**Kick-off: reception robot for the terminal halls**

The airport's passenger-services team wants a wheeled humanoid robot that drives up to travellers, talks, shows information and shakes hands. Their own technicians will look after it. We build five a year. It is a premium product: looks and safety come before cost, but five a year won't pay for moulding tools. We are a small robot workshop with two fitters.

**What people meet**
- A head, two arms with hands that close, and a face that changes expression.
- It turns and leans towards a child or a wheelchair user.
- A touch screen of at least 9 inches, all of it between 700 and 1,200 mm above the floor.
- Each hand carries 0.5 kg and takes a visitor's push of 20 N.

**Where it works**
- Dry indoor halls, 0.8 m/s, 1:12 ramps, mats and sills up to 6 mm.
- It passes doors with 800 mm clear width. Height at most 1,700 mm, base at most 700 mm long, mass at most 70 kg.
- Five hours per charge at an average of 150 W. It charges at the hall's dock, which has two contacts 124 mm apart, or from a hand plug.

**Safety**
- It is to be assessed to ISO 13482. In normal driving it stops before it touches anyone or reaches a stair edge.
- Moving gaps leave a finger 25 mm, are too small to enter, or are guarded.
- When power fails, torso, arms and head must not drop.
- Staff must be able to push a dead robot away, but it must never drive with its brakes released.

**Service**
- One technician changes the battery without lifting the robot.
- Arms and head come off without cutting a cable.
- Any wearing part should be reachable without taking the robot apart.
- No cable shows outside.

# The design

## What the hall asks of the robot

I budget 60 kg: 22 for the base, 12 for the battery, 18 for waist and torso, 2.5 per arm and 3 for head and neck. These are estimates until the first robot is weighed.

The load cases are a start on a 1:12 ramp, a full stop from 0.8 m/s, a bow with both arms out and loaded, and a 20 N push on a hand. The energy is 150 W × 5 h = 750 Wh. A 25.6 V, 40 Ah battery holds 1,024 Wh.

## Layout: weight low, people high

Two 235 mm wheels drive and steer. Two castors trail behind and a sprung roller stands under the nose. The battery lies just above the chassis plate, with the electrics on a tray over it. Four posts carry a deck with the waist bearing. Above that, two columns form the spine.

| Choice | Taken | Alternative | Why it loses |
|---|---|---|---|
| Nose support | roller 1 mm off the floor, 8 mm sprung travel | rigid roller | at a ramp's foot, 102 mm ahead of the axle, the floor rises 102/12 = 8.5 mm and lifts the drive wheels |
| Bow drive | gearmotor beside the axis, 78:18 gears | motor on the axis | motor and shaft are 122 + 43 = 165 mm long, the fork is 138 mm inside, and the motor would need 4.3 times the torque |
| Shoulder pitch | motor below the shaft, 3:1 belt | motor in line | the shafts end 50 mm from the middle, so two 122 mm motors don't fit, and they would block the cable bore |
| Large covers | vacuum formed | moulded | five sets a year can't carry the tools |

## Twenty-two drives, and what they must hold

| Axis | Need, N m | Rated / peak, N m |
|---|---|---|
| Each wheel | 2.9 on the ramp; 8.2 when also accelerating at 1.5 m/s² | 6 / 15 |
| Waist turn | about 3, for 1.2 kg m² to 40°/s in 0.3 s | 15 / 30 |
| Waist bow | about 39 | 40 / 60 |
| Shoulder pitch | 9.8 with the arm level; 19.8 with a push | 12 / 25 |
| Shoulder roll | 6.9 at 45°; about 17 with a push | 8 / 12 |
| Wrist | 0.3, for 0.5 kg held 60 mm off the axis | 0.8 / 4.1 |
| Neck pitch | 0.96, balanced by a spring | 2.1 / 7 |

The bow is the tight one. About 26 kg at 0.35 m and 12° gives 19 N m, level arms add 15 and their payloads 5. At the 60 N m peak the teeth carry 60/0.0585 = 1,026 N, or 1,026/(7.94 × 1.5 × 0.31) ≈ 280 MPa. That calls for quenched and tempered 42CrMo4. The same moment bends the two 30 mm columns to about 12 MPa. At 39 N m the gears' flanks see about 930 MPa, more than this gear steel bears for ever, so their life is to be worked out.

Thumb and fingers have 0.18 N m rated, which is 4.6 N each at mid-length. Jaw and eyes move only light shells, with 0.8 and 0.03 N m rated.

A crossed roller ring carries the torso's tipping moment. Each wheel's axle runs in two 6004 bearings, so the gearbox sees torque only. An outboard bearing supports the shaft of each waist and shoulder-pitch motor.

## Stopping before contact

Each wheel brake gives 7 N m, so 2 × 7/0.1175 = 119 N stops 60 kg at 2 m/s². From 0.8 m/s with 0.1 s to react, that takes 240 mm. The front floor sensors look about 290 mm ahead of the nose roller. Three laser scanners watch at foot height, all round but for a blind wedge close beside each drive wheel. The rubber edges on the hem are a last resort at creep speed.

Down a 1:12 ramp the stop grows to about 355 mm, so the controller must hold the robot to 0.6 m/s there. Bowed with its arms out, I estimate hardly any margin against tipping in a full stop, so it then creeps at 0.1 m/s.

## Keeping fingers out

The skirt's lip stays about 10 mm from the chest shield, because 25 mm would open the waist to view. The shield's rim is therefore a switching edge that stops the waist and backs it off. At the shoulder, drums round the roll axis fill the arm's slot to 1.5 mm, and foam fills the armhole behind the turning yoke.

## Materials and processes at five a year

| Pieces | Material | Process | What it asks of the shape |
|---|---|---|---|
| Base shell, skirt, chest shield | ABS, 3 mm | vacuum formed, routed | taper off the tool, openings cut afterwards |
| Other covers, head, hands | PA12, mostly 2.4 mm | sintered, mostly painted | bosses and lugs grown in; torso sides split at the hip to fit the printer |
| Chassis, deck, bridge | 6061-T6 | laser cut, drilled, tapped | flat, with stock gauges |
| Chest plate, tray, shoulder angles | 5052-H32 | laser cut, folded | generous bends |
| Yokes, hip bracket | S355 | laser cut, folded, reamed | critical holes made after folding |
| Columns | 6063-T6 profile | sawn, tapped | square ends |
| Shafts, axles | C45 | turned, milled | standard bearing seats and keys |
| Bow gears | 42CrMo4 | hobbed | room for the hob to run out |

Motors, servos, bearings, belts, wheels, battery, computer, 10.4 inch screen, camera and sensors are bought.

## Cables without a visible loop

The main loom climbs through the waist hub's 44 mm bore. Each arm's leads share a 12 mm plug that passes the shoulder shaft's 13 mm bore. Arms, neck and head unplug at a bracket behind the back cover, and the head's loudspeaker at the computer.

## Assembly and service

1. Fit runners, wheel drives, castors, sensors, electrics and posts to the chassis, then the deck.
2. Lower the base covers over it and bolt on fork, spine and shoulder bridge.
3. Add stop button, chest, computer and head, then side shells, arms and back cover.
4. Slide in the battery from behind and close the hatch with its six screws.

The price is the waist belt. The fork's foot is 168 mm wide and the base cover's mouth 150, so torso and fork must come off to renew it.

## Check against the brief

- **Door, 800 mm:** met, 668 over the arms.
- **Height, 1,700 mm:** met, 1,512 upright and about 1,530 with the head tipped back.
- **Base, 700 mm:** met, about 625 over the hem edges.
- **Mass, 70 kg:** 60 budgeted, to be weighed.
- **Screen:** met, 10.4 inches, its frame from 801 to 1,051 mm.
- **Turning and leaning:** met in travel, ±30° and 12°. With loaded arms level the bow motor has only about 1 N m in hand, to be tested. The chin can meet the chest in a deep nod, so the controller stops short of it.
- **Expression:** jaw, eyes and neck move; the effect is to be tested.
- **Speed, 0.8 m/s:** met on the level, π × 0.235 × 65/60.
- **1:12 ramps:** forwards, the motors' torque suffices, at limited speed downhill. The roller needs 8.5 of its 9 mm, and tyre wear eats the rest; how much is allowed is to be worked out. Its spring pushes with up to 240 N and takes 240 × 474/372 = 306 N off the drive wheels, of roughly 360 by my estimate, so they would slip in a start at the ramp's foot. It must be softer, with tipping worked out again and the grip tested. In reverse the roller would swing to 134 mm ahead and need 11 mm, against 9 of gap and travel, so the controller must take ramps forwards only, and turn the robot round on the level.
- **Sills, 6 mm:** within the roller's 9 mm; climbing to be tested.
- **Five hours:** met on capacity, with 27% in hand.
- **Dock:** contact spacing met at 124 mm. They hang 16 mm above the floor, a height to be matched. The hand plug has its own socket.
- **0.5 kg per hand:** the arm holds it; the grip needs friction of about 0.27, to be tested.
- **20 N push:** the motor holds it fore and aft, 19.8 of 25 N m; the belt then pulls 19.8/0.0477 = 415 N, to be checked against its maker's rating. Missed sideways: a loaded arm held out at 45° would need about 17 N m against the roll drive's 12, and gives way. The roll drive must peak at 20 N m or more, as the arm's weight is an estimate, and the bow be worked out again with the new drive's weight.
- **Stop before contact or an edge:** to be tested. The scanners see feet, not table tops or a seated visitor's knees, so a sensor at that height must stop the wheels too. Missed close beside the drive wheels, where the scanners see nothing. Each fender needs a short-range sensor that watches its wedge and stops the wheels, but not for the posts of an 800 mm door, which stand only (800 − 586)/2 = 107 mm from the wheels. How far it must reach is to be tested.
- **Finger gaps:** the waist relies on its switching edge, and a raised arm on the controller, which limits its roll to 30°; both to be tested. Missed at the mouth, which closes from about 50 mm to 13 with no guard. Its lower lip needs a switching edge that opens the jaw again; whether it acts in time at the jaw's full speed is to be tested. The nodding chin relies on the controller to leave a finger's room above the chest, to be tested too. Missed in the hands, which close on a finger with up to 0.9/0.039 = 23 N at mid-length, and more near the knuckle: may a handshake do so?
- **Power failure:** wheels, bow and shoulder pitch have brakes, and a spring holds the level head. Missed at shoulder roll: an arm held out sideways sinks. The stronger drive there must also have a spring brake; whether it then fits between the yoke's legs, 62 mm apart, is to be checked. A head tilted away from level may sink too, to be tested.
- **Pushing it dead:** a keyed knob opens the wheel brakes and keeps the drives off. The push that the 45:1 gearheads then need is to be tested.
- **Battery, arms and head:** met; the 270 mm wide battery slides out through a 284 mm opening, and the limbs unplug. **Wearing parts:** missed at the waist's belt and bellows, which are closed loops round it: may the airport's technicians lift the torso off for these two jobs? The wheel motors come out sideways with wheel and bearing block, once the block's screws are out from below: the wheel's 235 mm pass the 243 mm inside the arch strip. Reaching the motors' plugs and brake cables is to be tried. The shoulder belts are reached with arm, back cover and side shell off.
- **Hidden cables:** met, inside covers, bellows and hollow joints.
- **ISO 13482:** to be assessed. **Cost:** not costed.

The model that follows doesn't have the stronger roll drives, the softer roller spring, the fender and knee-height sensors and the jaw's edge yet. These and the answers about handshakes and lifting the torso off hold up its release.

design.py (build123d, millimetres) builds the pieces and their assembly, and ends with product, the parts list, where each made piece names the folder of its shop programs. Its other words: bodies: what moves as one, the first standing still; joins: how the copies of a body hold; joints: a tree, each at 0 in the pose drawn; stops: copies that meet at the end of a range; couples: gears, screws, belts and cables; rolls: how it runs on the floor; springs: their two ends; cables: drawn only; order: each copy with the way it comes from, and how far; show: about six seconds of the product at work; along: threaded on before the wire is fixed; bends: pressed aside as the other moves; yearly: how many are made in a year; spec: the ratings, loads, sizes and flows of such a product; drives: what moves each axis; tools: tool points with their payload. Part 1 of 5:

FILE: design.py
"""EuGenius, a wheeled reception humanoid. It faces -y; its left is +x."""
import math
from bisect import bisect
from contextlib import contextmanager
from functools import cache
from itertools import accumulate

from build123d import *


# ---------------------------------------------------------------- axes
WHEEL_D, WHEEL_W, WHEEL_X, AXLE_Y = 235, 45, 245, -118  # WHEEL_X: the tyre's inner face
AXLE_Z = WHEEL_D / 2
TURN_Y, TURN_RANGE = -45, 30  # about the middle of the skirt's opening
WAIST_Y, BOW_Z, BOW_RANGE = -10, 610, 12
SHOULDER_X, SHOULDER_Y, SHOULDER_Z = 246, 36, 1100  # where pitch and roll cross
ARM_HANG = 4.5  # the arms hang this far forward
WRIST_X, WRIST_Z = 42, -408  # from the shoulder
KNUCKLE_X, KNUCKLE_Z, DIGIT_OPEN = -20, -56, 22  # from the wrist
NECK_Y, NECK_Z, HEAD_ROLL, HEAD_PAN = 76, 1386, 10.5, -14
HEAD_Y, HEAD_Z = -56, -28  # middle of the dome's rim, from the neck's cross
EAR_Y, EAR_Z, JAW_OPEN = -15, 7, 17
EYE_X, EYE_Y, EYE_Z, EYE_D, PUPIL_D, EYE_DOWN = 58, -113, 84, 54, 14, 15

# ---------------------------------------------------------------- skin
SHELL, SKIN = 3, 2.4  # walls of the formed and of the sintered covers
PIPING_D, PIPING_SINK, PIPING_PROUD = 11, 0.4, 3.5
HEM_PROUD, HEM_H, HEM_CLIP, HEM_GRIP = 8, 11, 2, 5  # the hem's safety edge: its chamber; the wall and the depth of its clip
# Base shell: z, half width, front y, rear y, fullness in front and behind
BASE_HEM = 82
BASE_ROWS = [(60, 243, -276, 338, 9, 3), (160, 240, -271, 322, 8, 2.9), (230, 236, -261, 280, 5.2, 2.6), (290, 227, -250, 222, 3.8, 2.35), (348, 216, -241, 160, 3.2, 2.2)]
BASE_WIDEST, BASE_EDGE, HULL_RIBS = -50, 12, 36
BASE_KNOTS = [0, 44, 88, 132, 176, 220, 264, 295, 310, 315, 320, 325, 330]
STEP_Z, STEP_SLOPE = 360, 13  # the step under the skirt rises toward the rear
FENDER = [(-261, 50, 0), (-254, 196, 45), (-125, 280, 260), (16, 311, 16), (38, 50, 0)]  # y, z, radius
FENDER_X, FENDER_DRAFT, FENDER_EDGE_R, FENDER_BLEND, FENDER_SWEEP, ARCH_R = 289, 1.5, 9, 8, 75, 127
# Skirt, from the front round to the rear: foot x, y; crest x, y, z
SKIRT = [(0, -234, 0, -212, 456), (64, -231, 52, -211, 466), (122, -218, 101, -202, 497), (166, -192, 141, -182, 528), (195, -150, 173, -146, 546), (206, -98, 188, -99, 548),
         (206, -36, 185, -47, 526), (189, 28, 162, 9, 493), (149, 86, 125, 60, 462), (84, 128, 72, 100, 444), (0, 142, 0, 112, 440)]
SKIRT_FLARE, SKIRT_ROLL, SKIRT_LIP = (13, 8, 26), 8, 9.5  # flare: in the middle, at the sides, its height; the lip stays 10 from the shield's rim at any turn and bow
SKIRT_KNOTS = [0, 12, 24, 31, 45, 65, 89, 107, 113, 118, 123, 128, 130]
# Chest and back, from the shield's tip over the shoulders and down: y, z in the middle; y, z at CROWN_X to the side
CROWN_X = 200
CHEST = [(-171, 430, -126, 430), (-177, 570, -131, 570), (-181, 712, -136, 712), (-182, 850, -144, 850), (-180, 960, -142, 960), (-170, 1060, -130, 1052), (-147, 1125, -111, 1109),
         (-108, 1180, -81, 1151), (-57, 1221, -42, 1184), (0, 1241, 2, 1199), (60, 1240, 48, 1199), (118, 1213, 94, 1178), (162, 1158, 124, 1133), (190, 1090, 146, 1076),
         (201, 1010, 154, 1005), (196, 900, 142, 900), (181, 790, 126, 790), (167, 660, 112, 660)]
SHIELD_EDGE = [(0, -172, 462), (42, -171, 469), (82, -167, 491), (115, -161, 527), (141, -154, 571), (165, -148, 640), (181, -144, 712), (193, -143, 780), (204, -143, 850), (211, -139, 935),
               (212, -133, 1000), (208, -124, 1059), (200, -111, 1108), (190, -92, 1143), (179, -63, 1173), (169, -29, 1198), (162, 6, 1213)]
BACK_EDGE = [(0, 171, 702), (34, 170, 707), (66, 168, 728), (94, 165, 764), (116, 163, 810), (136, 166, 875), (151, 171, 946), (160, 171, 1013), (165, 160, 1072), (167, 140, 1125),
             (167, 114, 1169), (165, 85, 1198), (163, 48, 1212), (162, 6, 1213)]
YOKE_Y = 6  # the seam across the shoulders
SCREEN_W, SCREEN_H, SCREEN_T, SCREEN_Y, SCREEN_Z = 192, 250, 32, -158, 926
RECESS_W, RECESS_H, RECESS_R = 216, 278, 12
SLOT_X, SLOT_Z, SLOT_W, SLOT_H = -37, 1104, 164, 42
PANE_T, PANE_Y, PANE_TILT, PANE_YAW, BEZEL_WALL = 2, -145, 22, 4.5, 2
# Side shell: z, then x, y from the shield's edge over the flank to the back cover's
HIP_Z = 698
FLANK = [(HIP_Z, (176, -130), (170, -113), (119, -64), (103, 0), (84, 62), (46, 125), (24, 158)),
         (740, (183, -131), (177, -113), (125, -64), (108, 0), (96, 62), (84, 122), (73, 154)),
         (800, (193, -131), (188, -113), (136, -66), (118, 0), (109, 64), (113, 124), (109, 151)),
         (870, (203, -130), (198, -112), (151, -68), (135, 2), (124, 72), (133, 130), (132, 154)),
         (950, (208, -126), (204, -108), (168, -66), (160, 14), (141, 88), (149, 138), (149, 159)),
         (1020, (208, -118), (205, -100), (185, -58), (193, 28), (163, 106), (159, 141), (158, 158)),
         (1075, (203, -108), (201, -90), (195, -50), (208, 36), (179, 104), (165, 131), (163, 147)),
         (1125, (190, -90), (191, -72), (193, -34), (202, 36), (184, 90), (169, 113), (165, 128)),
         (1165, (174, -70), (176, -50), (180, -16), (184, 36), (176, 78), (167, 98), (164, 116)),
         (1225, (151, -60), (152, -40), (153, -10), (154, 36), (154, 72), (155, 92), (156, 110))]
HIP = [(524, (106, -150), (102, -128), (96, -72), (94, 0), (82, 42), (44, 62), (0, 66)),
       (540, (120, -147), (117, -127), (111, -70), (113, 0), (99, 48), (51, 73), (0, 77)),
       (568, (137, -142), (133, -123), (123, -68), (128, 0), (111, 55), (57, 83), (0, 87)),
       (608, (153, -138), (148, -120), (131, -66), (135, 0), (117, 60), (60, 89), (0, 93)),
       (648, (165, -135), (159, -117), (129, -66), (129, 0), (112, 58), (58, 85), (0, 89)),
       (680, (173, -132), (167, -114), (122, -64), (114, 0), (98, 52), (51, 75), (0, 78)),
       (HIP_Z, (176, -130), (170, -113), (119, -64), (103, 0), (87, 48), (45, 66), (0, 69))]
ARMHOLE_W, ARMHOLE_H = 84, 118
COLLAR_D, COLLAR_Z, STOP_Z, STOP_D = 104, 1256, 1066, 52
NAPE_W, NAPE_Y, NAPE_H, NAPE_RIBS = 44, 70, 47, (51, 57)  # the ribbed block behind the collar
BASE_MOUTH, MOUTH_Y = 150, -30  # the waist's hub comes through it
HATCH_W, HATCH_Z, HATCH_R, HATCH_SEAT = 316, (104, 362), 20, 16  # service hatch, seen from behind
HATCH_SCREWS = [(0.21, 55), (0.8, 50), (0.88, 72)]  # how far up the hull, and round it from the side
TRIM_TILT = 20  # the shield's rim is routed this far from square
# Arm, from the shoulder down: z, front y, rear y, inner x, seam x, outer x
ARM = [(54, -6, 6, -2, 4, 9), (50, -21, 21, -12, 7, 13), (38, -37, 37, -24, 11, 21), (18, -48, 48, -30, 16, 28), (-5, -52, 53, -30, 21, 34), (-46, -56, 56, -25, 32, 45), (-100, -59, 58, -12, 46, 58),
       (-170, -61, 60, 0, 61, 73), (-250, -62, 62, 7, 73, 85), (-330, -61, 61, 8, 76, 88), (WRIST_Z + 1, -57, 57, 6, 74, 85)]
# Hand, from the wrist down, likewise
HAND = [(-1, -57, 57, -37, 27, 38), (-30, -56, 55, -38, 24, 35), (-62, -53, 51, -38, 19, 30), (-96, -47, 41, -31, 12, 22), (-123, -37, 26, -20, 6, 15), (-138, -25, 11, -10, 3, 10), (-143, -13, -1, -4, 2, 7)]
LIMB_FULL, LIMB_PIPING = (2.1, 3.0), 9  # fullness of the outer and the inner half
PALM = [(-60, -50), (-11, -76), (-5, -150), (-60, -150)]  # x, z of the notch in which the digits close
DOME_R, DOME_Z = 134, 20  # a ball, cut off below its middle
JAW = [(129, -15), (125, -37), (115, -61), (98, -83)]  # radius, height
CHEEK_D, CHEEK_X, EAR_D, EAR_X = 106, 138, 84, 146

# ---------------------------------------------------------------- frame and drives
PITCH = {2: 0.4, 2.5: 0.45, 3: 0.5, 4: 0.7, 5: 0.8, 6: 1.0, 8: 1.25}
CLEAR = {2: 2.4, 2.5: 2.9, 3: 3.4, 4: 4.5, 5: 5.5, 6: 6.6, 8: 9}
CORE = {2: 1.6, 2.5: 2.05, 3: 2.5, 4: 3.3, 5: 4.2, 6: 5.0, 8: 6.8}
PILOT, BIG_PILOT, SINK = 2.3, 3.3, 2.24  # for the 2.9 and 4.2 thread-forming screws; a countersunk head, in diameters
GLUE, PRINT_PLAY, SEAT_PLAY = 0.1, 0.4, 0.03  # a glue line; the play of a seat as sintered, and of a bored one for a bonded bearing
WASHER_T, PIVOT_BOSS = 4, (8.4, 6)  # the shafts' end washers; a boss and the hole for its M5 insert
BUSH, NECK_BUSH = (13, 15, 18, 4.7), (22, 25, 28, 4.7)  # bore, hole, flange, length; an arm's plug passes the first, the loudspeaker's USB plug the second
THIN, SHEET, STOUT, PLATE, THICK, HEAVY = 2.28, 3.04, 4.76, 6.35, 7.94, 9.53  # stock gauges
DOWEL, DOWEL_TIGHT, DOWEL_SLIP = (6, 16), 5.98, 6.02  # ISO 2338, and its reamed holes
CHASSIS_Z = BASE_HEM
FLOOR_Z = CHASSIS_Z + PLATE
CHASSIS = [(36, -268), (60, -250), (212, -250), (238, -216), (238, -40), (222, 40), (200, 170), (164, 266), (84, 318)]
BLOCK_X, BLOCK_L, BLOCK_W, BLOCK_FEET = 172, 68, 63.5, (28, 50)  # the wheel's bearing block
BLOCK_THREADS, AXLE_THREAD, HUB_THREAD, FORK_THREAD, ENCODER_THREAD = (9, 12), 15, 12, 14, 5  # depths of blind threads
AXLE_SOCKET, FORK_BORE, FORK_SEAT = (12, 21), 28, 31.98  # FORK_SEAT: 32 N7
MOTOR_SQUARE, MOTOR_PILOT = 47, 36  # the wheel motor's flange; the bearing retainers share the square
BEARING_OD, WHEEL_BEARING, SHOULDER_BEARING = 42, (20, 27, 12), (25, 30, 9)  # bore, inner ring, width
WHEEL_SPACER, SHOULDER_SPACER = 12, 24
AXLE_HEAD, AXLE_END, WHEEL_KEY_X, MOTOR_KEY, MOTOR_KEYWAY = (178, 204), 278, 261, 4, 4.05
WHEEL_WEB, DISC_D, DISC_PCD = (262, 268), 168, 140
CASTORS, CASTOR_SQUARE, NOSE_Y, NOSE_SWIVEL = [(125, 232), (-125, 232)], 48, -236, -30
NOSE_GAP, NOSE_TRAVEL, NOSE_BARREL, NOSE_SPRING = 1, 8, (34, 64), (3, 24, 48)  # barrel: diameter, height; spring: wire, outside, fitted length
REAR_CASTOR, NOSE_CASTOR = (65, 24, 22, CHASSIS_Z), (50, 26, 16, CHASSIS_Z - NOSE_GAP - NOSE_TRAVEL)  # wheel, width, trail, height; the nose castor gives way to sills and a 1:12 ramp, and its stop catches the robot at 5 degrees
CONTACTS, SCANNERS, SCANNER_SQUARE = [(62, -218), (-62, -218)], [(112, -168), (-112, -168), (0, 262)], 46
FLOOR_SENSORS = [(182, -232, 15), (-182, -232, -15), (72, 294, 160), (-72, 294, -160)]  # x, y, turn from straight ahead
SENSOR_TILT, SENSOR_DROP, SENSOR_SCREWS, SENSOR_LEAD = 13, 16, [(18, -6), (-18, -6)], 44
BATTERY, BATTERY_Y, BATTERY_SOCKETS, BATTERY_SOCKET_Z = (270, 320, 88), 80, (-88, -116, 100), 45  # x of its sockets for drive, charge and CAN
RUNNER_X, RUNNER_W, RUNNER_H, RUNNER_L, RUNNER_SCREWS, BAR_SCREW_X, BAR_H = 131, 22, 17, BATTERY[1] + 1, (-100, 0, 100), 129, 28
BATTERY_Z = FLOOR_Z + RUNNER_H
POSTS, POST_L, POST_D = [(152, -58), (-152, -58), (152, 84), (-152, 84)], 200, 19.05
DECK_Z = FLOOR_Z + POST_L + PLATE
RAIL_H, RAIL_HALF, FRONT_RAIL, REAR_RAIL = 16, 110, [(x, -239) for x in (-100, -45, 45, 100)], [(x, 302) for x in (-36, 0, 36)]
TRAY_PILLARS, TRAY_LIFT, TRAY_FRONT, PANEL_Y, PANEL_W, PANEL_H, PANEL_Z = [(x, y) for x in (150, -150) for y in (110, 192)], 108, -4, 256, 140, 52, 226
TRAY_Z = FLOOR_Z + TRAY_LIFT + SHEET  # its top face
PANEL_SEAT, SOCKET_X, RELEASE_X, RELEASE_WELL = 22.3, -48, 48, 72  # standard seat of a 22 mm panel unit; the charging socket, the brake release and the room for the fingers round it
DRIVER_AT, CONVERTER_AT, CONTACTOR_AT, BASE_BOARD_AT = (85, 130), (-77, 130), (0, 186), (97, 196)
FUSES_AT, DIODE_AT, GUARD_AT, NETWORK_AT, BOND_AT = (-90, 186), (-77, 72), (77, 72), (-20, 22), (-148, 150)
DRIVER, CONVERTER, CONTACTOR, FUSES, DIODE = (90, 60, 25), (74, 60, 30), (60, 44, 50), (70, 44, 30), (50, 44, 25)  # width, depth, height
GUARD, NETWORK, ADAPTER, BREAKER = (76, 44, 30), (84, 44, 24), (50, 30, 15), (42, 22, 44)
POWER_BOARD, HUB_BOARD, BOARD_T, BOARD_EDGE, BOARD_LIFT = (80, 60), (64, 44), 1.6, 4, 6
POWER_IN, POWER_CAN, POWER_OUTS, BUS_DATA = (-33, 4), (-11, 24), [(x, -21) for x in (-21, -7, 7, 21)], (33, -13)  # the boards' sockets
HUB_BUS, HUB_EYES = [(x, -15) for x in (-14, 14)], [(x, 17) for x in (-17.1, -5.7, 5.7, 17.1)]
RING_BORE, RING_MID, RING_OD, RING_H, RING_INNER_PCD, RING_OUTER_PCD = 55, 85, 120, 15, 65, 105  # crossed roller ring RU85
HUB_BORE, HUB_OD, HUB_WAIST, HUB_FLANGE, HUB_ACCESS, HUB_Z, FORK_Z = 44.45, 76, 54, 8, 7, DECK_Z + RING_H + 20, 544
BELT_PITCH, BELT_W, BELT_MID, SMALL_TEETH, SHOULDER_TEETH, WAIST_TEETH = 5, 15, 25, 20, 60, 72  # HTD 5M; BELT_MID from the motor's face
SHOULDER_CENTRES, WAIST_CENTRES = 94.6, 180.2  # for belts of 400 and 600
MOTOR_SWING = {1: 0, -1: 28}  # the right shoulder's motor lies behind the left one's
JOINT_MOTOR_D, JOINT_MOTOR_L, BRAKE_L, JOINT_MOTOR_PCD, JOINT_MOTOR_PILOT, JOINT_SHAFT, MOTOR_SLOTS = 42, 100, 22, 35, 22, (12, 43), (62, 28)
CAP_SPREAD, CAP_SPACER, CAP_LIP, BOW_CAP_TURN, SMALL_BEARING = 62, (5.3, 12, 30), 20, 35, (12, 15.8, 24, 6)  # the outboard bearing of each gearmotor's shaft
BOW_MODULE, BOW_TEETH, PINION_TEETH, BACKLASH, BOW_MOTOR_ANGLE, GEAR_PCD = 1.5, 78, 18, 0.08, 50, 44
BOW_CENTRES = BOW_MODULE * (BOW_TEETH + PINION_TEETH) / 2
BOW_MOTOR_AT = (-BOW_CENTRES * math.sin(math.radians(BOW_MOTOR_ANGLE)), BOW_CENTRES * math.cos(math.radians(BOW_MOTOR_ANGLE)))
HIP_HALF, HIP_TOP, FORK_X, FORK_T, FORK_R, FORK_FEET, BOW_BEARING = 68, 695, 69, 12, 29, 36, (15, 20.4, 32, 9)
HIP_SCREWS, LOOM_Y, FORK_DOWELS, SLEEVE, SLEEVE_PLAY = [(52, -36), (52, 22)], 26, 16, 22.225, 0.05
COLUMN_X, COLUMN_W, COLUMN_L, COLUMN_BOLTS = 28, 30, 470, (760, 955)
BRIDGE_HALF, BRIDGE_Z, BRIDGE_DROP = 108, HIP_TOP + COLUMN_L + STOUT, 200
HOUSING_D, HOUSING_FLANGE, HOUSING_L, ENCODER_PCD, ENCODER_T = 56, (75, 6), 54, 50, 10
SHAFT_NUT, NUT_RING, NUT_ROOM = (38, 7), 4, 44  # DIN 981 KM5
SHAFT_HEAD, SHAFT_BORE, SOCKET_D, SOCKET_SCREWS, SOCKET_FLAT, SHOULDER_KEY_X, TRUNNION_KEY_X = (144, 172), 13, 24, (154, 164), 17, 131, 161
SOCKET_FLOOR_X, TRUNNION_D, YOKE_PCD = 147, 36, 26
YOKE_X, YOKE_H, YOKE_TOP, YOKE_INSIDE, YOKE_BEND = -43, 36, 11.5, 31, 16  # its low top leaves a finger's room to the arm, and its wide bends keep its corners off the armhole's rim
CUP_WALL, PAD_X, PAD_T, PAD_TILT, PAD_YAW = 2, 187, 20, 5.5, 4  # the pad and the cup's floor lean with the flank
ROLL_DRIVE, ROLL_PILOT, ROLL_PCD, ROLL_FLANGE, PIN_PCD, PIN_HEAD, PIN_L = (52, 46), 34, 43, 30, 22, 3, 12  # the roll actuator's case and output; the pins in the yoke
CHEEK_BOLTS, GUARD_R, GUARD_END, HOOD_R, HOOD_END, GUARD_GAP = [(-2, -46.5), (30, -46.5)], 36, 4, 30, -1, 1.5
PLATE_Y, BACK_Y = SCREEN_Y + SCREEN_T, WAIST_Y + COLUMN_W / 2  # faces of the chest plate and the back plate
SHELF_Z, CHEST_CONVERTER_Z, SURROUND_BOSSES, CAMERA = 1088, 826, (212, 200), (180, 35, 32)
COMPUTER, COMPUTER_Z, TORSO_BOARDS, ADAPTER_AT, FANS = (117, 112, 50), 891, [(-43, 800), (43, 800)], (66, 735), [(86, 915), (-86, 915)]
CHEST_LUGS, BACK_LUG, TOP_LUG, LUG_T, MAGNETS, MAGNET_Y = [(120, 950), (92, 800)], (74, 858), (90, 60), 6, [(128, 1010), (84, 836)], 148
MAGNET_D, MAGNET_T, COVER_SCREW_Z, COVER_LUG = 15, 5, 1104, (11, 135, 709)  # the back cover's upper screw; x, y, z of the lug for its lower two
STRAP_W, COLUMN_FRONT = 20, WAIST_Y - COLUMN_W / 2
COLLAR_PCD, NECK_BAR, NECK_SCREWS, NECK_CABLE_Y, STOP_Y, STOP_DEPTH = 60, (31.75, 15.875), 9, 24, 176, 46
PLUG_D, PLUG_L, PLUG_SOCKET_L, PLUG_Y, PLUG_Z, NECK_PLUG_X, ARM_PLUG_X = 12, 38, 20, 118, 1008, 15, 46  # push-pull plugs of size 1B; PLUG_Z: the top of their shelf
PLUG_HALF, PLUG_SCREWS = (STOP_Y - STOUT - PLUG_Y + 14) / 2, (12, 1022)
NECK_PIN, NECK_ANCHOR, SPRING_PIN, ANCHOR_THREAD = (30, -18), (18, -180), (3, 12), 10  # y, z of the neck spring's ends from the pitch axis; its ISO 2338 pin
NECK_SPRING = (1.2, 11, 100)  # wire, outside, coil as fitted; stretched by 45, it pulls 31 N on a lever of 31, which balances the head's 0.96 Nm
NECK_BELLOWS, WAIST_BELLOWS, WAIST_RING_Z = (69, 94, 100, 5, 84, 8), (144, 172, 148, 6, 144, 12), 386  # bore, outside, length, folds; bore and length of the upper cuff
# Servos: width, length, nose, height, horn, its bolt circle, screw, side holes from the axis, their spread
BIG_SERVO, MID_SERVO, SMALL_SERVO = (34, 59, 14, 44, 26, 19, 3, (8, 36), 24), (29, 47, 12, 34, 21, 14, 3, (6, 28), 20), (20, 34, 10, 22, 16, 10, 2, (2, 19), 14)
HORN_T, HORN_GAP, SERVO_FEET, GRIP = 5, 0.5, (24, 28), 4
EYE_SERVO, EYE_HORN, EYE_PAN_Z, EYE_WALL, EYE_MOUTH, EYE_STEM = (8, 18.5, 4.5, 13), (5, 3), 13.7, 1.5, 38, 33
TABLE_D, TABLE_PCD, TABLE_DEPTH, TABLE_BEARING, TABLE_FLOOR = 44, 34, 16, (25, 28.8, 37, 7), 60  # turntable of wrists and neck
SPAR_D, SPAR_WALL, SPAR_X, SPAR_Z, SPAR_TILT, SPAR_L, SPAR_BOLTS, SOCKET_OD = 25.4, 2, 14, -52, 5.4, 296, (10, 32), 34
ARM_EARS, EAR_SPREAD, EAR_T, HAND_EARS, PALM_WEB = [(24, -104), (42, -330)], 82, 4, -22, -8  # x, z
THUMB, FINGERS, DIGIT_L, DIGIT_T, DIGIT_LINK = (-34, -14), (-10, 34), 78, 15, 6
CROSS_Y, CROSS_H, CROSS_T, CROSS_PLAY, ROLL_PLATE_Z, PIVOT_BEARING = (-30, 31), 26, 6, 0.05, 26, (5, 8.5, 16, 5)
WRIST_LEAD, WRIST_SLOT = (27.5, 125), 5  # radius and angle at which the digits' lead crosses the wrist
JAW_X, DOME_SCREWS, DOME_PAD_Z, DOME_PAD_T, HEAD_BOARD_Z = 107, [(80, -62), (92, 26)], 70, 7, 90
SPEAKER, SPEAKER_SQUARE, SPEAKER_Y, SPEAKER_Z = (50, 28), 42, -84, -27  # its side and depth


# ---------------------------------------------------------------- curves and skins
def curve(rows):
    """A natural cubic spline through rows of numbers, as a function of 0 to 1 along it."""
    steps = [math.dist(a, b) for a, b in zip(rows, rows[1:])]
    knots, lean, bend = [0, *accumulate(steps)], [0], [[0] * len(rows[0])]
    for a, b, c, g, h in zip(rows, rows[1:], rows[2:], steps, steps[1:]):
        pivot = 2 * (g + h) - g * lean[-1]
        bend.append([(6 * ((w - v) / h - (v - u) / g) - g * m) / pivot for u, v, w, m in zip(a, b, c, bend[-1])])
        lean.append(h / pivot)
    bend.append(bend[0])
    for k in range(len(rows) - 2, 0, -1):
        bend[k] = [m - lean[k] * n for m, n in zip(bend[k], bend[k + 1])]

    def at(t):
        k = min(max(bisect(knots, t * knots[-1]) - 1, 0), len(steps) - 1)
        f, h = (t * knots[-1] - knots[k]) / steps[k], steps[k]
        return tuple(u + f * (v - u) - f * (1 - f) * h * h / 6 * ((2 - f) * m + (1 + f) * n) for u, v, m, n in zip(rows[k], rows[k + 1], bend[k], bend[k + 1]))
    return at


def along(rows, count):
    """So many rows at even steps on the curve through the given ones."""
    return [*map(curve(rows), (k / (count - 1) for k in range(count)))]


def flipped(points):
    return [(-x, *rest) for x, *rest in points]


def inset(grid, depth):
    """The net of points that lies depth inside a net whose rows rise and run anticlockwise."""
    def moved(i, j):
        row, n = grid[i], len(grid[i])
        across = row[min(j + 1, n - 1)] - row[max(j - 1, 0)]
        up = (grid[min(i + 1, len(grid) - 1)][j] - row[j]).normalized() if i == 0 else (row[j] - grid[i - 1][j]).normalized()
        if 0 < i < len(grid) - 1:
            up += (grid[i + 1][j] - row[j]).normalized()
        return row[j] - across.cross(up).normalized() * depth
    return [[moved(i, j) for j in range(len(row))] for i, row in enumerate(grid)]


def level(row, z):
    return [Vector(p.X, p.Y, z) for p in row]


def arch(points, *corners, knots=None):
    """A curve through points, closed by straight lines over corners."""
    rest = [points[-1], *corners, points[0]]
    return Wire([Edge.make_spline(points, parameters=knots or list(range(len(points)))), *(Edge.make_line(a, b) for a, b in zip(rest, rest[1:]))])


def wall_between(outer, inner, knots=None):
    """A wall lofted between two nets of points."""
    lines = [[Edge.make_spline(row, parameters=knots or list(range(len(row)))) for row in rows] for rows in zip(outer, inner)]
    return Solid.make_loft([Wire([a, Edge.make_line(a @ 1, b @ 1), b.reversed(), Edge.make_line(b @ 0, a @ 0)]) for a, b in lines])


def oval(angle, half, front, rear, full):
    """A point on a superellipse; full is its power in front and behind."""
    c, s = math.cos(angle), math.sin(angle)
    reach, power = (front, full[0]) if s < 0 else (rear, full[1])
    r = (abs(c) ** power + abs(s) ** power) ** (-1 / power)
    return half * r * c, reach * r * s


def strip(points, normals, thick, wide, plan=None):
    """Piping along points: thick along each normal and wide across it, with bevelled corners, or of a section given as a plan."""
    sections, t, w, c = [], thick / 2, wide / 2, min(thick, wide) / 4
    plan = plan or [(t, w - c), (t - c, w), (c - t, w), (-t, w - c), (-t, c - w), (c - t, -w), (t - c, -w), (t, c - w)]
    for k, (p, n) in enumerate(zip(points, normals)):
        way = (points[min(k + 1, len(points) - 1)] - points[max(k - 1, 0)]).normalized()
        across = way.cross(n).normalized()
        sections.append(Wire.make_polygon([p + across.cross(way) * a + across * b for a, b in plan]))
    return Solid.make_loft(sections)


STEP = Plane((0, 0, STEP_Z), (1, 0, 0), (0, -math.sin(math.radians(STEP_SLOPE)), math.cos(math.radians(STEP_SLOPE))))


def on_hull(share, angle):
    """The point that share of the way up the base's hull, and that angle round it from its left side to the rear."""
    (z, half, front, rear, *full), low, top = curve(BASE_ROWS)(share), BASE_ROWS[0][0], BASE_ROWS[-1][0]
    x, y = oval(math.radians(angle), half, BASE_WIDEST - front, rear - BASE_WIDEST, full)
    return Vector(x, y + BASE_WIDEST, z + math.tan(math.radians(STEP_SLOPE)) * ((z - low) / (top - low)) ** 2 * (y + BASE_WIDEST))


@cache
def base_body(depth=0):
    """The left half of the base's hull and fender, depth under their paint."""
    slope, low = math.tan(math.radians(STEP_SLOPE)), BASE_ROWS[0][0]
    ribs = [[on_hull(j / 7, (k / HULL_RIBS - 0.5) * 180) for j in range(8)] for k in range(-1, HULL_RIBS + 2)]
    ends = [[rib[-1] + (rib[-1] - rib[-2]).normalized() * 2] for rib in ribs]
    for k in range(1, len(ribs) - 1):
        rib, inward = ribs[k], STEP.z_dir.cross(ends[k + 1][0] - ends[k - 1][0]).normalized()
        start, rise = ends[k][0], (ribs[k][-1] - ribs[k][-2]).normalized()
        corner = start + rise * (-STEP.to_local_coords(start).Z / rise.dot(STEP.z_dir))
        end = corner + inward * BASE_EDGE
        ends[k] = [start, *(start * (1 - f) ** 2 + corner * (2 * f * (1 - f)) + end * f * f for f in (0.25, 0.5, 0.75, 1))]
    grid = [rib[:-1] + [rib[-1] + (rib[-2] - rib[-1]) * 0.3] + end for rib, end in zip(ribs[1:-1], ends[1:-1])]
    grid = [[Vector(-p.X, p.Y, p.Z) for p in grid[1]], *grid, [Vector(-p.X, p.Y, p.Z) for p in grid[-2]]]
    sections = []
    for k, (rib, outer) in enumerate(zip(list(zip(*inset(list(zip(*grid)), depth)))[1:-1], grid[1:])):
        rib = [Vector(p.X * (0 < k < HULL_RIBS), p.Y, p.Z) for p in (*rib[:-1], outer[-1] - STEP.z_dir * depth)]
        x, y = oval((k / HULL_RIBS - 0.5) * math.pi, 40 - depth, 40 - depth, 40 - depth, (2, 2))
        hub = Vector(x, y + WAIST_Y, STEP_Z + slope * (y + WAIST_Y) - depth / STEP.z_dir.Z)
        sections.append(arch(rib, hub, Vector(hub.X, hub.Y, low - 10 - depth), knots=BASE_KNOTS))
    with BuildPart() as fenders:
        for x, sweep_back in ((FENDER_X + 10, 0), (150 - depth, FENDER_SWEEP)):
            points = [(y + sweep_back * (y > 0), z + sweep_back * (y > 0 and z > 300) * 0.2) for y, z, r in FENDER]
            with BuildSketch(Plane.YZ.offset(x)) as side:
                Polygon(*points[::-1], align=None)
                for point, (y, z, r) in list(zip(points, FENDER))[1:-1]:
                    fillet(side.vertices().sort_by_distance((*point, 0))[0], r)
                if depth:
                    offset(amount=-depth, kind=Kind.INTERSECTION)
        loft(ruled=True)
        split(bisect_by=Plane((FENDER_X - depth, 0, BASE_HEM), (0, 1, 0), (1, 0, math.tan(math.radians(FENDER_DRAFT)))), keep=Keep.BOTTOM)
        fillet(fenders.faces().sort_by(Axis.X)[-1].edges().sort_by(Axis.Z)[1:], FENDER_EDGE_R - depth)
    body = Solid.make_loft(sections).fuse(fenders.part).solid()
    side = body.faces().filter_by(GeomType.BSPLINE).sort_by(SortBy.AREA)[-1]
    return body.fillet(FENDER_BLEND + depth, side.edges().filter_by(lambda edge: min((edge @ 0).X, (edge @ 1).X) > 100))


@cache
def skirt_ribs(depth=0):
    """Ribs of the skirt's left half in the step's frame: from the foot over the flare and the rolled rim to the lip."""
    whole, ribs, up = curve([(-a, b, -c, d, e) for a, b, c, d, e in SKIRT[:0:-1]] + SKIRT + [(-a, b, -c, d, e) for a, b, c, d, e in SKIRT[-2::-1]]), [], Vector(0, 0, 1)
    for k in range(-1, 26):
        x, y, *top = whole((1 + k / 24) / 3)
        foot, top = Vector(x, y / STEP.y_dir.Y, 0), STEP.to_local_coords(Vector(top))
        ahead, behind = (Vector(*whole((1 + (k + way) / 24) / 3)[:2]) for way in (0.5, -0.5))
        inward = up.cross(ahead - behind).normalized()
        flare, wall = foot + inward * (SKIRT_FLARE[0] * inward.Y ** 2 + SKIRT_FLARE[1] * inward.X ** 2) + up * SKIRT_FLARE[2], top - up * SKIRT_ROLL
        rib = [foot, *(foot + (flare - foot) * f - inward * bow for f, bow in ((0.4, 0), (0.8, 0), (1.02, 0.7))), *(flare + (wall - flare) * f for f in (0.16, 0.4, 0.7, 0.92))]
        rib += [wall + (inward * (1 - math.cos(a)) + up * math.sin(a)) * SKIRT_ROLL for a in map(math.radians, (12, 38, 64, 90))]
        ribs.append(rib + [top + inward * SKIRT_LIP - up * 0.4])
    ribs = [list(rib) for rib in zip(*inset(list(zip(*ribs)), depth))][1:-1]
    for rib, outer in zip(ribs, skirt_ribs() if depth else ribs):
        rib[0] -= (rib[1] - rib[0]) * (rib[0].Z / (rib[1] - rib[0]).Z)
        rib[-1] = Vector(outer[-1].X, outer[-1].Y, outer[-1].Z - (outer[-2] - rib[-2]).length ** 2 / (outer[-2] - rib[-2]).Z if depth else outer[-1].Z)
    for rib in (ribs[0], ribs[-1]):
        rib[:] = [Vector(0, p.Y, p.Z) for p in rib]
    return ribs


chest_rows = curve(CHEST)


def chest_point(t, x, depth=0):
    """A point of the band that shield and back cover are cut from: t along it, x across it, depth under it."""
    def outer(t, x):
        y, z, side_y, side_z = chest_rows(t)
        return Vector(x, y + (side_y - y) * (x / CROWN_X) ** 2, z + (side_z - z) * (x / CROWN_X) ** 2)
    normal = (outer(t, x + 1) - outer(t, x - 1)).cross(outer(t + 0.001, x) - outer(t - 0.001, x)).normalized()
    flat = Vector(0, normal.Y, normal.Z)
    return outer(t, x) - flat * (depth / flat.length ** 2)


def on_chest(point, depth=0):
    """The point of that band nearest to a given one."""
    t, step = 0.5, 0.5
    for _ in range(5):
        t = min((min(max(t + step * k / 6, 0), 1) for k in range(-6, 7)), key=lambda t: (chest_point(t, point[0]) - Vector(point)).length)
        step /= 5
    return chest_point(t, point[0], depth)


def chest_net(depth):
    return [[chest_point(k / 44, x, depth) for k in range(45)] for x in range(-240, 241, 120)]


@cache
def chest_body(depth=0):
    return Solid.make_loft([arch(row, Vector(row[0].X, row[-1].Y, 400), Vector(row[0].X, row[0].Y, 400)) for row in chest_net(depth)])


def whole_edge(half):
    return flipped(half[:0:-1]) + half


def flank_net(rows, depth):
    """The torso's left side at one depth. It runs out through shield and back cover; the hip closes behind."""
    grid, shut = [], rows is HIP
    for z, *flat in along([(z, *(v for point in points for v in point)) for z, *points in rows], 12 if shut else 26):
        points = list(zip(flat[::2], flat[1::2]))
        line = along(points + flipped(points[-2:-3:-1]), 22) if shut else along(points, 22)
        (front_x, front_y), (rear_x, rear_y) = line[0], line[-1]
        line = [(front_x, front_y - 15 * k) for k in (3, 2, 1)] + line + [(rear_x, rear_y + 15 * k) for k in (1, 2, 3) if not shut]
        grid.append([Vector(x, y, z) for x, y in line])
    room = inset(grid, depth)
    return [level(room[0], grid[0][0].Z), *room[1:-1], level(room[-1], grid[-1][0].Z)]


def flank_body(rows, depth):
    return Solid.make_loft([arch(row, Vector(-140, row[-1].Y, row[0].Z), Vector(-140, row[0].Y, row[0].Z)) for row in flank_net(rows, depth)])


@cache
def limb_half(rows, side, depth=0):
    """The outer (1) or inner (-1) half of an arm or hand, which ends at the piping; with depth, the room in it."""
    stations, sections = along(rows, 24), []
    for k, (z, front, rear, inner, seam, outer) in enumerate(stations):
        a, b = stations[max(k - 1, 0)], stations[min(k + 1, len(stations) - 1)]
        thick = [depth * min(math.hypot(1, (b[i] - a[i]) / (b[0] - a[0])), 2.5) for i in (1, 2, 5 if side > 0 else 3)]
        front, rear, rim = front + thick[0], rear - thick[1], seam + side * (LIMB_PIPING / 2 - 1)
        high = side * ((outer if side > 0 else inner) - rim) - thick[2]
        if depth and (rear - front < 8 or high < 1.5):
            continue
        rim, high = rim - side * bool(depth), high + bool(depth)
        plan = [oval(j * math.pi / 14, (rear - front) / 2, high, high, [LIMB_FULL[side < 0]] * 2) for j in range(15)]
        sections.append(arch([Vector(rim + side * x, (front + rear) / 2 + y, z) for y, x in plan]))
    return Solid.make_loft(sections)


def limb_piping(rows):
    """The piping between the halves: along the front, round the end and along the rear."""
    stations = along(rows if rows[0][0] > 0 else rows[::-1], 24)
    tip, way = stations[0], math.copysign(1, stations[0][0])
    edge = [Vector(seam, front, z) for z, front, rear, inner, seam, outer in stations[:0:-1]] + [Vector(tip[4], (tip[1] + tip[2]) / 2, tip[0])]
    edge += [Vector(seam, rear, z) for z, front, rear, inner, seam, outer in stations[1:]]
    edge = [Vector(p) for p in along([tuple(p) for p in edge], 56 if way > 0 else 28)]
    ways = [edge[min(k + 1, len(edge) - 1)] - edge[max(k - 1, 0)] for k in range(len(edge))]
    inward = [Vector(0, w.Z, -w.Y).normalized() * way for w in ways]
    points = [p + n * 1.6 for p, n in zip(edge, inward)]
    points[0], points[-1] = (p + (q - p).normalized() * 1.5 for p, q in (points[:2], points[:-3:-1]))
    return strip(points, inward, 5, LIMB_PIPING - 2 + 2 * PIPING_SINK)


def dome_body(depth=0):
    with BuildPart() as part:
        with Locations((0, 0, DOME_Z)):
            Sphere(DOME_R - depth, rotation=(0, 0, 90))
        split(bisect_by=Plane.XY)
    return part.part


def jaw_body(depth=0):
    """The bowl that the jaw is cut from, about its pivots, depth under its paint."""
    line = Edge.make_spline([(r, 0, z) for r, z in JAW])
    points = [line @ (k / 6) - Vector(-(line % (k / 6)).Z, 0, (line % (k / 6)).X) * depth for k in range(7)]
    points[0] = Vector(points[0].X, 0, JAW[0][1])
    bowl = Solid.revolve(Face(arch(points, Vector(0, 0, points[-1].Z), Vector(0, 0, points[0].Z))), 360, Axis.Z)
    return Pos(0, -EAR_Y, -EAR_Z) * Rot(0, 0, 90) * bowl


# ---------------------------------------------------------------- features
ALONG = {"x": Plane.YZ, "y": Plane.ZX, "z": Plane.XY}


def block(x, y, z, r=0, axis="z", mode=Mode.ADD):
    """A block between three pairs of limits, its edges along axis rounded to r."""
    (x0, x1), (y0, y1), (z0, z1) = sorted(x), sorted(y), sorted(z)
    solid = Solid.make_box(x1 - x0, y1 - y0, z1 - z0, Plane((x0, y0, z0)))
    add(solid.fillet(r, solid.edges().filter_by(getattr(Axis, axis.upper()))) if r else solid, mode=mode)


def spot(axis, at, place):
    """The point at that distance along axis; place holds its other two coordinates in the order x, y, z."""
    return Vector(*place[:"xyz".index(axis)], at, *place[len(place[:"xyz".index(axis)]):])


def boss(d, axis, span, places=((0, 0),), mode=Mode.ADD):
    """Cylinders along axis over span, one at each place."""
    low, high = sorted(span)
    add([Solid.make_cylinder(d / 2, high - low, Plane(spot(axis, low, place), z_dir=ALONG[axis].z_dir)) for place in places], mode=mode)


def holes(d, axis, span, places=((0, 0),)):
    boss(d, axis, span, places, Mode.SUBTRACT)


def circle_of(d, count, start=0, centre=(0, 0)):
    return [(centre[0] + d / 2 * math.cos(a), centre[1] + d / 2 * math.sin(a)) for a in (math.radians(start + k * 360 / count) for k in range(count))]


def turned_by(angle, places, centre=(0, 0)):
    c, s = math.cos(math.radians(angle)), math.sin(math.radians(angle))
    return [(centre[0] + x * c - y * s, centre[1] + x * s + y * c) for x, y in places]


def corners(w, h, centre=(0, 0)):
    return [(centre[0] + i * w / 2, centre[1] + j * h / 2) for j in (-1, 1) for i in (-1, 1)]


def both(*places):
    return [(way * a, b) for a, b in places for way in (1, -1)]


def pm(size):
    return -size / 2, size / 2


def mirrored(shape):
    with BuildPart() as part:
        add(shape)
        mirror(about=Plane.YZ, mode=Mode.REPLACE)
    return part.part


def tapped(d, axis, face, depth, places):
    """Blind threads from a face; depth is signed along axis. The core hole runs on below the thread."""
    holes(d, axis, (face, face + depth), places)
    holes(CORE[d], axis, (face, face + depth + math.copysign(2.5 * PITCH[d], depth)), places)


def countersunk(d, face, places, way=1):
    """Through holes along z for ISO 10642 heads, which lie in a face that looks that way."""
    with Locations(*[Location((*place, face), (90 - 90 * way, 0, 0)) for place in places]):
        CounterSinkHole(CLEAR[d] / 2, SINK * d / 2, counter_sink_angle=90)


def prism(points, axis, span, r=0, mode=Mode.ADD):
    """An outline, its corners rounded to r, drawn along axis over span."""
    low, high = sorted(span)
    face = Face(Wire.make_polygon([spot(axis, low, p) for p in points]))
    add(Solid.extrude(face.fillet_2d(r, face.vertices()) if r else face, ALONG[axis].z_dir * (high - low)), mode=mode)


def link(a, b, width, axis, span, mode=Mode.ADD):
    """A round-ended bar from place a to place b."""
    across = [width / 2 * v / math.dist(a, b) for v in (b[1] - a[1], a[0] - b[0])]
    prism([(p[0] + way * across[0], p[1] + way * across[1]) for p, way in ((a, 1), (b, 1), (b, -1), (a, -1))], axis, span, mode=mode)
    boss(width, axis, span, (a, b), mode)


def turned(profile, mode=Mode.ADD):
    """Revolves (diameter, z) points about z."""
    add(Solid.revolve(Face(Wire.make_polygon([(d / 2, 0, z) for d, z in profile])), 360, Axis.Z), mode=mode)


def symmetric(half):
    return half + flipped(half[::-1])


def channel(half, t, legs, span, radius=None):
    """Bent sheet: a web on z = 0 whose ends, half to each side, stand up by legs (0: no leg). The usual inside radius is 1.25 t."""
    radius = radius or 1.25 * t
    outer = [(-half, legs[0])] * bool(legs[0]) + [(-half, 0), (half, 0)] + [(half, legs[1])] * bool(legs[1])
    inner = [(math.copysign(half - t, x) if legs[x > 0] else x, z or t) for x, z in outer]
    face = Face(Wire.make_polygon([(x, span[0], z) for x, z in outer + inner[::-1]]))
    for z, r in ((0, radius + t), (t, radius)):
        face = face.fillet_2d(r, [v for v in face.vertices() if abs(v.Z - z) < 1e-6 and legs[v.X > 0]])
    add(Solid.extrude(face, (0, span[1] - span[0], 0)))


def gear_outline(teeth):
    """An involute wheel with a tooth on +x."""
    pitch = BOW_MODULE * teeth / 2
    base, root, tip = pitch * math.cos(math.radians(20)), pitch - 1.25 * BOW_MODULE, pitch + BOW_MODULE
    unrolled = lambda r: math.tan(a := math.acos(min(base / r, 1))) - a
    half = lambda r: (math.pi * BOW_MODULE / 2 - BACKLASH) / (2 * pitch) + unrolled(pitch) - unrolled(r)
    radii, edges = [root, (root + tip) / 2, tip], []
    point = lambda r, a: Vector(r * math.cos(a), r * math.sin(a))
    for a in (k * math.tau / teeth for k in range(teeth)):
        rise, fall = [point(r, a - half(r)) for r in radii], [point(r, a + half(r)) for r in radii[::-1]]
        edges += [Edge.make_three_point_arc(*rise), Edge.make_line(rise[-1], fall[0]), Edge.make_three_point_arc(*fall), Edge.make_line(fall[-1], point(root, a + math.tau / teeth - half(root)))]
    return Face(Wire(edges))


# ---------------------------------------------------------------- base covers
def hatch_outline(grow, mode=Mode.ADD):
    block(pm(HATCH_W + 2 * grow), (80, 400), (HATCH_Z[0] - grow, HATCH_Z[1] + grow), HATCH_R + grow, "y", mode)


def hatch_seats():
    """The spot faces under the hatch's screws; z points out of the hull."""
    for share, angle in (*HATCH_SCREWS, *((share, 180 - angle) for share, angle in HATCH_SCREWS)):
        normal = (on_hull(share, angle + 1) - on_hull(share, angle - 1)).cross(on_hull(share + 0.01, angle) - on_hull(share - 0.01, angle)).normalized()
        yield Plane(on_hull(share, angle) - normal, z_dir=normal)


@cache
def make_base_shell():
    with BuildPart() as part:
        add(base_body())
        add(base_body(SHELL), mode=Mode.SUBTRACT)
        split(bisect_by=Plane.XY.offset(BASE_HEM))
        holes(2 * ARCH_R, "x", (WHEEL_X + 15, FENDER_X + 5), [(AXLE_Y, AXLE_Z)])
        holes(BASE_MOUTH, "z", (STEP_Z - 40, STEP_Z + 40), [(0, MOUTH_Y)])
        hatch_outline(0, Mode.SUBTRACT)
        mirror(about=Plane.YZ)
    return part.part


def make_hatch():
    """Over the battery and the electrics."""
    def pocket(grow):
        block(pm(PANEL_W - 6 + 2 * grow), (PANEL_Y + 0.6 - (not grow), 400), (PANEL_Z - 20 - grow, PANEL_Z + 20 + grow), 8 + grow, "y", Mode.SUBTRACT)
        holes(RELEASE_WELL + 2 * grow, "y", (PANEL_Y + 0.6 + SKIN - grow, 400), [(RELEASE_X, PANEL_Z)])
    with BuildPart() as room:
        hatch_outline(0)
        add(base_body(SHELL), mode=Mode.INTERSECT)
        mirror(about=Plane.YZ)
        pocket(SKIN)
    with BuildPart() as part:
        hatch_outline(-0.6)
        add(base_body(), mode=Mode.INTERSECT)
        mirror(about=Plane.YZ)
        add(room.part, mode=Mode.SUBTRACT)
        pocket(0)
        for seat in hatch_seats():
            add([Solid.make_cylinder(3.2, 4, seat), Solid.make_cylinder(1.8, 6, seat.offset(-5))], mode=Mode.SUBTRACT)
    return part.part


def make_hatch_frame():
    """Bonded behind the opening, and open below for the battery.."""
    with BuildPart() as part:
        hatch_outline(10)
        block(pm(HATCH_W - 2 * HATCH_SEAT), (80, 400), (BASE_HEM - 10, HATCH_Z[1] - HATCH_R), HATCH_R - HATCH_SEAT, "y", Mode.SUBTRACT)
        add(base_body(SHELL), mode=Mode.INTERSECT)
        add(Pos(0, -HATCH_SEAT, 0) * base_body(SHELL), mode=Mode.SUBTRACT)
        mirror(about=Plane.YZ)
        add([Solid.make_cylinder(PILOT / 2, 16, seat.offset(-16)) for seat in hatch_seats()], mode=Mode.SUBTRACT)
    return part.part


def make_skirt():
    with BuildPart() as part:
        add(wall_between(skirt_ribs(), skirt_ribs(SHELL), SKIRT_KNOTS))
        mirror(about=Plane.YZ)
    return part.part


def make_hem_strip(end):
    """The black strip on the base's front (0) or rear (-1) hem: a switching edge. Its foot clips over the shell's edge, and its chamber lies on the shell's face, which backs it."""
    hem = make_base_shell().faces().filter_by(GeomType.PLANE).filter_by(lambda face: abs(face.center().Z - BASE_HEM) < 0.01).sort_by(Axis.Y)[end].outer_wire().moved(Pos(0, 0, -HEM_CLIP))
    with BuildPart() as part:
        extrude(Face(hem.offset_2d(HEM_PROUD)), amount=HEM_H, dir=(0, 0, 1))
        for room in (base_body(SHELL + HEM_CLIP), base_body(SHELL / 2).split(Plane.XY.offset(BASE_HEM + HEM_GRIP))):
            add([room, room.mirror(Plane.YZ)], mode=Mode.SUBTRACT)
        add(make_base_shell(), mode=Mode.SUBTRACT)
        holes(2 * ARCH_R + 6, "x", pm(700), [(AXLE_Y, AXLE_Z)])
    return part.part

def make_arch_strip():
    with BuildPart() as part:
        turned([(2 * ARCH_R - 11, -4), (2 * ARCH_R + 2 * PIPING_SINK, -4), (2 * ARCH_R + 2 * PIPING_SINK, 0.2), (2 * ARCH_R + 5, 0.2), (2 * ARCH_R + 5, 2), (2 * ARCH_R - 11, 2)])
        block(pm(300), (BASE_HEM - AXLE_Z + 1, -150), pm(20), mode=Mode.SUBTRACT)
    return part.part


def make_shell_rail(screws):
    """Bonded inside the hem."""
    y = screws[0][1]
    with BuildPart() as part:
        block((0, RAIL_HALF), (y - math.copysign(7, y), y + math.copysign(50, y)), (FLOOR_Z, FLOOR_Z + RAIL_H))
        add(base_body(SHELL), mode=Mode.INTERSECT)
        mirror(about=Plane.YZ)
        holes(BIG_PILOT, "z", (FLOOR_Z, FLOOR_Z + RAIL_H), screws)
        block(pm(CASTOR_SQUARE + 10), [NOSE_Y + v for v in pm(CASTOR_SQUARE + 10)], (FLOOR_Z, FLOOR_Z + RAIL_H), 4, mode=Mode.SUBTRACT)  # round the nose castor
    return part.part


def make_wheel_disc():
    rim = WHEEL_X + WHEEL_W
    with BuildPart() as part:
        with BuildSketch(Plane.XZ):
            with BuildLine():
                ThreePointArc((0, rim + 3), (DISC_D / 4, rim + 2.5), (DISC_D / 2, rim + 1))
                Polyline((DISC_D / 2, rim + 1), (DISC_D / 2, rim - 6), (DISC_D / 2 - SKIN, rim - 6), (DISC_D / 2 - SKIN, rim - 1.5), (0, rim), (0, rim + 3))
            make_face()
        revolve(axis=Axis.Z)
        boss(9, "z", (WHEEL_WEB[1], rim), circle_of(DISC_PCD, 3, 30))
        holes(PILOT, "z", (WHEEL_WEB[1], WHEEL_WEB[1] + 13), circle_of(DISC_PCD, 3, 30))
    return part.part


def make_waist_ring():
    """A wedge on the base's sloping top, with a level spigot for the bellows."""
    bore, outside = WAIST_BELLOWS[:2]
    with BuildPart() as part:
        turned([(BASE_MOUTH + 2, STEP_Z - 30), (outside + 4, STEP_Z - 30), (outside + 4, WAIST_RING_Z), (bore + 0.4, WAIST_RING_Z), (bore + 0.4, WAIST_RING_Z + 7), (bore - 2, WAIST_RING_Z + 9),
                (bore - 6, WAIST_RING_Z + 9), (bore - 6, WAIST_RING_Z - 3), (BASE_MOUTH + 2, WAIST_RING_Z - 3)])
        split(bisect_by=Plane(STEP.origin - Vector(0, MOUTH_Y, 0), STEP.x_dir, STEP.z_dir))
    return part.part


# ---------------------------------------------------------------- torso covers
def trim_plane(side):
    """The frame in which the outline of the shield (-1) or the back cover (1) is drawn; its z points out of the cover."""
    tilt = math.radians(TRIM_TILT)
    return Plane((0, 0, SCREEN_Z), (-side, 0, 0), (0, side * math.cos(tilt), math.sin(tilt)))


@cache
def trim_line(side):
    """That outline, from one end of the shoulder seam to the other."""
    return [trim_plane(side).to_local_coords(on_chest(p)) for p in along(whole_edge(SHIELD_EDGE if side < 0 else BACK_EDGE), 61)]


def cover_blank(side):
    """All that lies inside the outline, on its side of the shoulder seam."""
    line = level(trim_line(side), -300)
    outline = Face(arch(line, line[-1] + Vector(0, 80, 0), line[0] + Vector(0, 80, 0)))
    half = Solid.make_box(600, 300, 900, Plane((-300, YOKE_Y + side * (PIPING_D / 2 - PIPING_SINK) - 300 * (side < 0), 420)))
    return trim_plane(side).from_local_coords(Solid.extrude(outline, (0, 0, 700))) & half


def make_chest_shield():
    with BuildPart() as part:
        add(wall_between(chest_net(0), chest_net(SHELL)))
        add(cover_blank(-1), mode=Mode.INTERSECT)
        with BuildSketch(Plane.XZ.offset(100)):
            with Locations((0, SCREEN_Z)):
                RectangleRounded(RECESS_W, RECESS_H, RECESS_R)
            with Locations((SLOT_X, SLOT_Z)):
                SlotOverall(SLOT_W, SLOT_H)
        extrude(amount=100, mode=Mode.SUBTRACT)
    return part.part


def make_screen_surround():
    """The sloping recess round the screen; bonded behind the shield, it carries it on the chest plate."""
    with BuildPart() as part:
        block(pm(RECESS_W + 20), (-190, SCREEN_Y + 14), [SCREEN_Z + v for v in pm(RECESS_H + 16)], 14, "y")
        add(chest_body(SHELL), mode=Mode.INTERSECT)
        for y, w, h, r in ((SCREEN_Y + 4, SCREEN_W + 3, SCREEN_H + 3, 5), (-181, RECESS_W + 1, RECESS_H + 1, RECESS_R)):
            with BuildSketch(Plane((0, y, SCREEN_Z), (1, 0, 0), (0, -1, 0))):
                RectangleRounded(w, h, r)
        loft(ruled=True, mode=Mode.SUBTRACT)
        block(pm(SCREEN_W + 1), (-190, PLATE_Y), [SCREEN_Z + v for v in pm(SCREEN_H + 1)], 4, "y", Mode.SUBTRACT)
        boss(10, "y", (SCREEN_Y + 12, PLATE_Y), corners(*SURROUND_BOSSES, (0, SCREEN_Z)))
        holes(PILOT, "y", (PLATE_Y - 13, PLATE_Y), corners(*SURROUND_BOSSES, (0, SCREEN_Z)))
    return part.part


LENSES, MICROPHONES = [(SLOT_X - 56, 24), (SLOT_X + 14, 13), (SLOT_X + 42, 13)], (SLOT_X - 22, SLOT_X + 66)  # x, diameter; x of the camera's two microphones
PANE = Pos(SLOT_X, PANE_Y, SLOT_Z) * Rot(0, 0, -PANE_YAW) * Rot(90 - PANE_TILT, 0, 0)  # its inner face; z points out


def camera_slot(inside, y, mode=Mode.ADD):
    """The slot's outline, so far inside its edge, from y out through the shield."""
    end = (SLOT_W - SLOT_H) / 2
    link((SLOT_X - end, SLOT_Z), (SLOT_X + end, SLOT_Z), SLOT_H - 2 * inside, "y", (y, -180), mode)


def make_camera_window():
    """An open bezel that leaves the lenses their whole view, with a ledge for the pane and a duct to each microphone."""
    back, ports = CAMERA_Y - 1, [(x, SLOT_Z) for x in MICROPHONES]
    with BuildPart() as seat:
        camera_slot(BEZEL_WALL, back - BEZEL_WALL)
        split(bisect_by=Plane(PANE))
    with BuildPart() as part:
        camera_slot(PRINT_PLAY / 2, back)
        add(chest_body(0.5), mode=Mode.INTERSECT)
        camera_slot(2 * BEZEL_WALL, back - BEZEL_WALL, Mode.SUBTRACT)
        boss(8, "y", (back, -160), ports)
        add(seat.part, mode=Mode.SUBTRACT)
        holes(3, "y", (back, -160), ports)
        for x, d in LENSES:
            holes(d, "y", (back, back - BEZEL_WALL), [(x, SLOT_Z)])
    return part.part


def make_camera_pane():
    with BuildPart() as part:
        with BuildSketch():
            SlotOverall(SLOT_W - 2 * BEZEL_WALL - 1.5, SLOT_H - 3)
            with Locations(*[((x - SLOT_X) / math.cos(math.radians(PANE_YAW)), 0) for x in MICROPHONES]):
                Circle(1.1, mode=Mode.SUBTRACT)  # sound ports
        extrude(amount=PANE_T)
    return part.part


def make_back_cover():
    """Its magnets hold it while its three screws go in; it comes off over the stop button, which stays on the frame."""
    x, y, z = COVER_LUG
    with BuildPart() as inside:
        boss(MAGNET_D + 6, "y", (MAGNET_Y, 210), both(*MAGNETS))
        boss(STOP_D + 2 * SHELL, "y", (STOP_Y, 210), [(0, STOP_Z)])
        boss(13, "y", (STOP_Y, 210), [(0, COVER_SCREW_Z)])
        block(pm(2 * x + 14), (y - 7, 210), (z, z + 10))
        prism([(y + 8, z + 10), (210, z + 10), (210, z + 60)], "x", pm(4))
        add(chest_body(SHELL / 2), mode=Mode.INTERSECT)
    with BuildPart() as part:
        add(wall_between(chest_net(0), chest_net(SHELL)))
        add(cover_blank(1), mode=Mode.INTERSECT)
        add(inside.part)
        link((0, -20), (0, NECK_Y), COLLAR_D + 1.5, "z", (1150, 1260), Mode.SUBTRACT)
        holes(STOP_D, "y", (STOP_Y + SKIN, 220), [(0, STOP_Z)])
        holes(STOP_D - 8, "y", (STOP_Y, 220), [(0, STOP_Z)])
        holes(CLEAR[4], "y", (STOP_Y, 220), [(0, COVER_SCREW_Z)])
        holes(7.8, "y", (STOP_Y + GRIP, 220), [(0, COVER_SCREW_Z)])
        holes(5, "z", (z, z + 8), both((x, y)))  # M4 inserts
        holes(MAGNET_D + PRINT_PLAY, "y", (MAGNET_Y, MAGNET_Y + MAGNET_T), both(*MAGNETS))
    return part.part


RIM_DEPTH = SHELL + PIPING_D - 2 * PIPING_SINK
SEAM = 3  # half the gap that the piping down the back fills


def armhole(grow, span):
    link((SHOULDER_Y, SHOULDER_Z - (ARMHOLE_H - ARMHOLE_W) / 2), (SHOULDER_Y, SHOULDER_Z + (ARMHOLE_H - ARMHOLE_W) / 2), ARMHOLE_W + 2 * grow, "x", span, Mode.ADD)


@cache
def make_side_shell():
    """The left one. It parts from the hip shell at the hip's crease, to fit the printer."""
    with BuildPart() as lugs:
        for (x, z), y in [*((lug, PLATE_Y + SHEET) for lug in CHEST_LUGS), (BACK_LUG, BACK_Y + SHEET)]:
            block((x - 9, 230), (y, y + LUG_T), (z - 10, z + 10))
            holes(CLEAR[3] + PRINT_PLAY, "y", (y, y + LUG_T), [(x, z)])
        block((TOP_LUG[0] - 9, 230), (TOP_LUG[1] - 12, TOP_LUG[1] + 12), (BRIDGE_Z, BRIDGE_Z + LUG_T))
        holes(CLEAR[4], "z", (BRIDGE_Z, BRIDGE_Z + LUG_T), [TOP_LUG])
        for x, z in MAGNETS:
            block((x - 11, 230), (MAGNET_Y - MAGNET_T - 3, MAGNET_Y), (z - 11, z + 11))
        holes(MAGNET_D + PRINT_PLAY, "y", (MAGNET_Y - MAGNET_T, MAGNET_Y), MAGNETS)
        block((SEAM, 120), (72, 170), (HIP_Z + 0.3, HIP_Z + 0.3 + SKIN))
        boss(12, "z", (HIP_Z + 0.3, COVER_LUG[2]), [COVER_LUG[:2]])
        holes(CLEAR[4], "z", (HIP_Z, COVER_LUG[2]), [COVER_LUG[:2]])
        for y in (84, 96, 108):
            block((12, 42), (y, y + 5), (HIP_Z, HIP_Z + 5), 2, mode=Mode.SUBTRACT)  # vents under the rucksack
        add(flank_body(FLANK, SKIN / 2), mode=Mode.INTERSECT)
    with BuildPart() as hole:
        armhole(0, (150, 230))
    with BuildPart() as part:
        add(wall_between(flank_net(FLANK, 0), flank_net(FLANK, SKIN)))
        add(hole.part, mode=Mode.SUBTRACT)
        add(lugs.part)
        add(chest_body(RIM_DEPTH), mode=Mode.INTERSECT)
    return part.part


def pad_plane(side=1):
    """The middle plane of a shoulder pad."""
    outward = Vector(side, math.tan(math.radians(PAD_YAW)), math.tan(math.radians(PAD_TILT)))
    return Plane((side * PAD_X, SHOULDER_Y, SHOULDER_Z), Vector(0, 0, 1).cross(outward), outward)
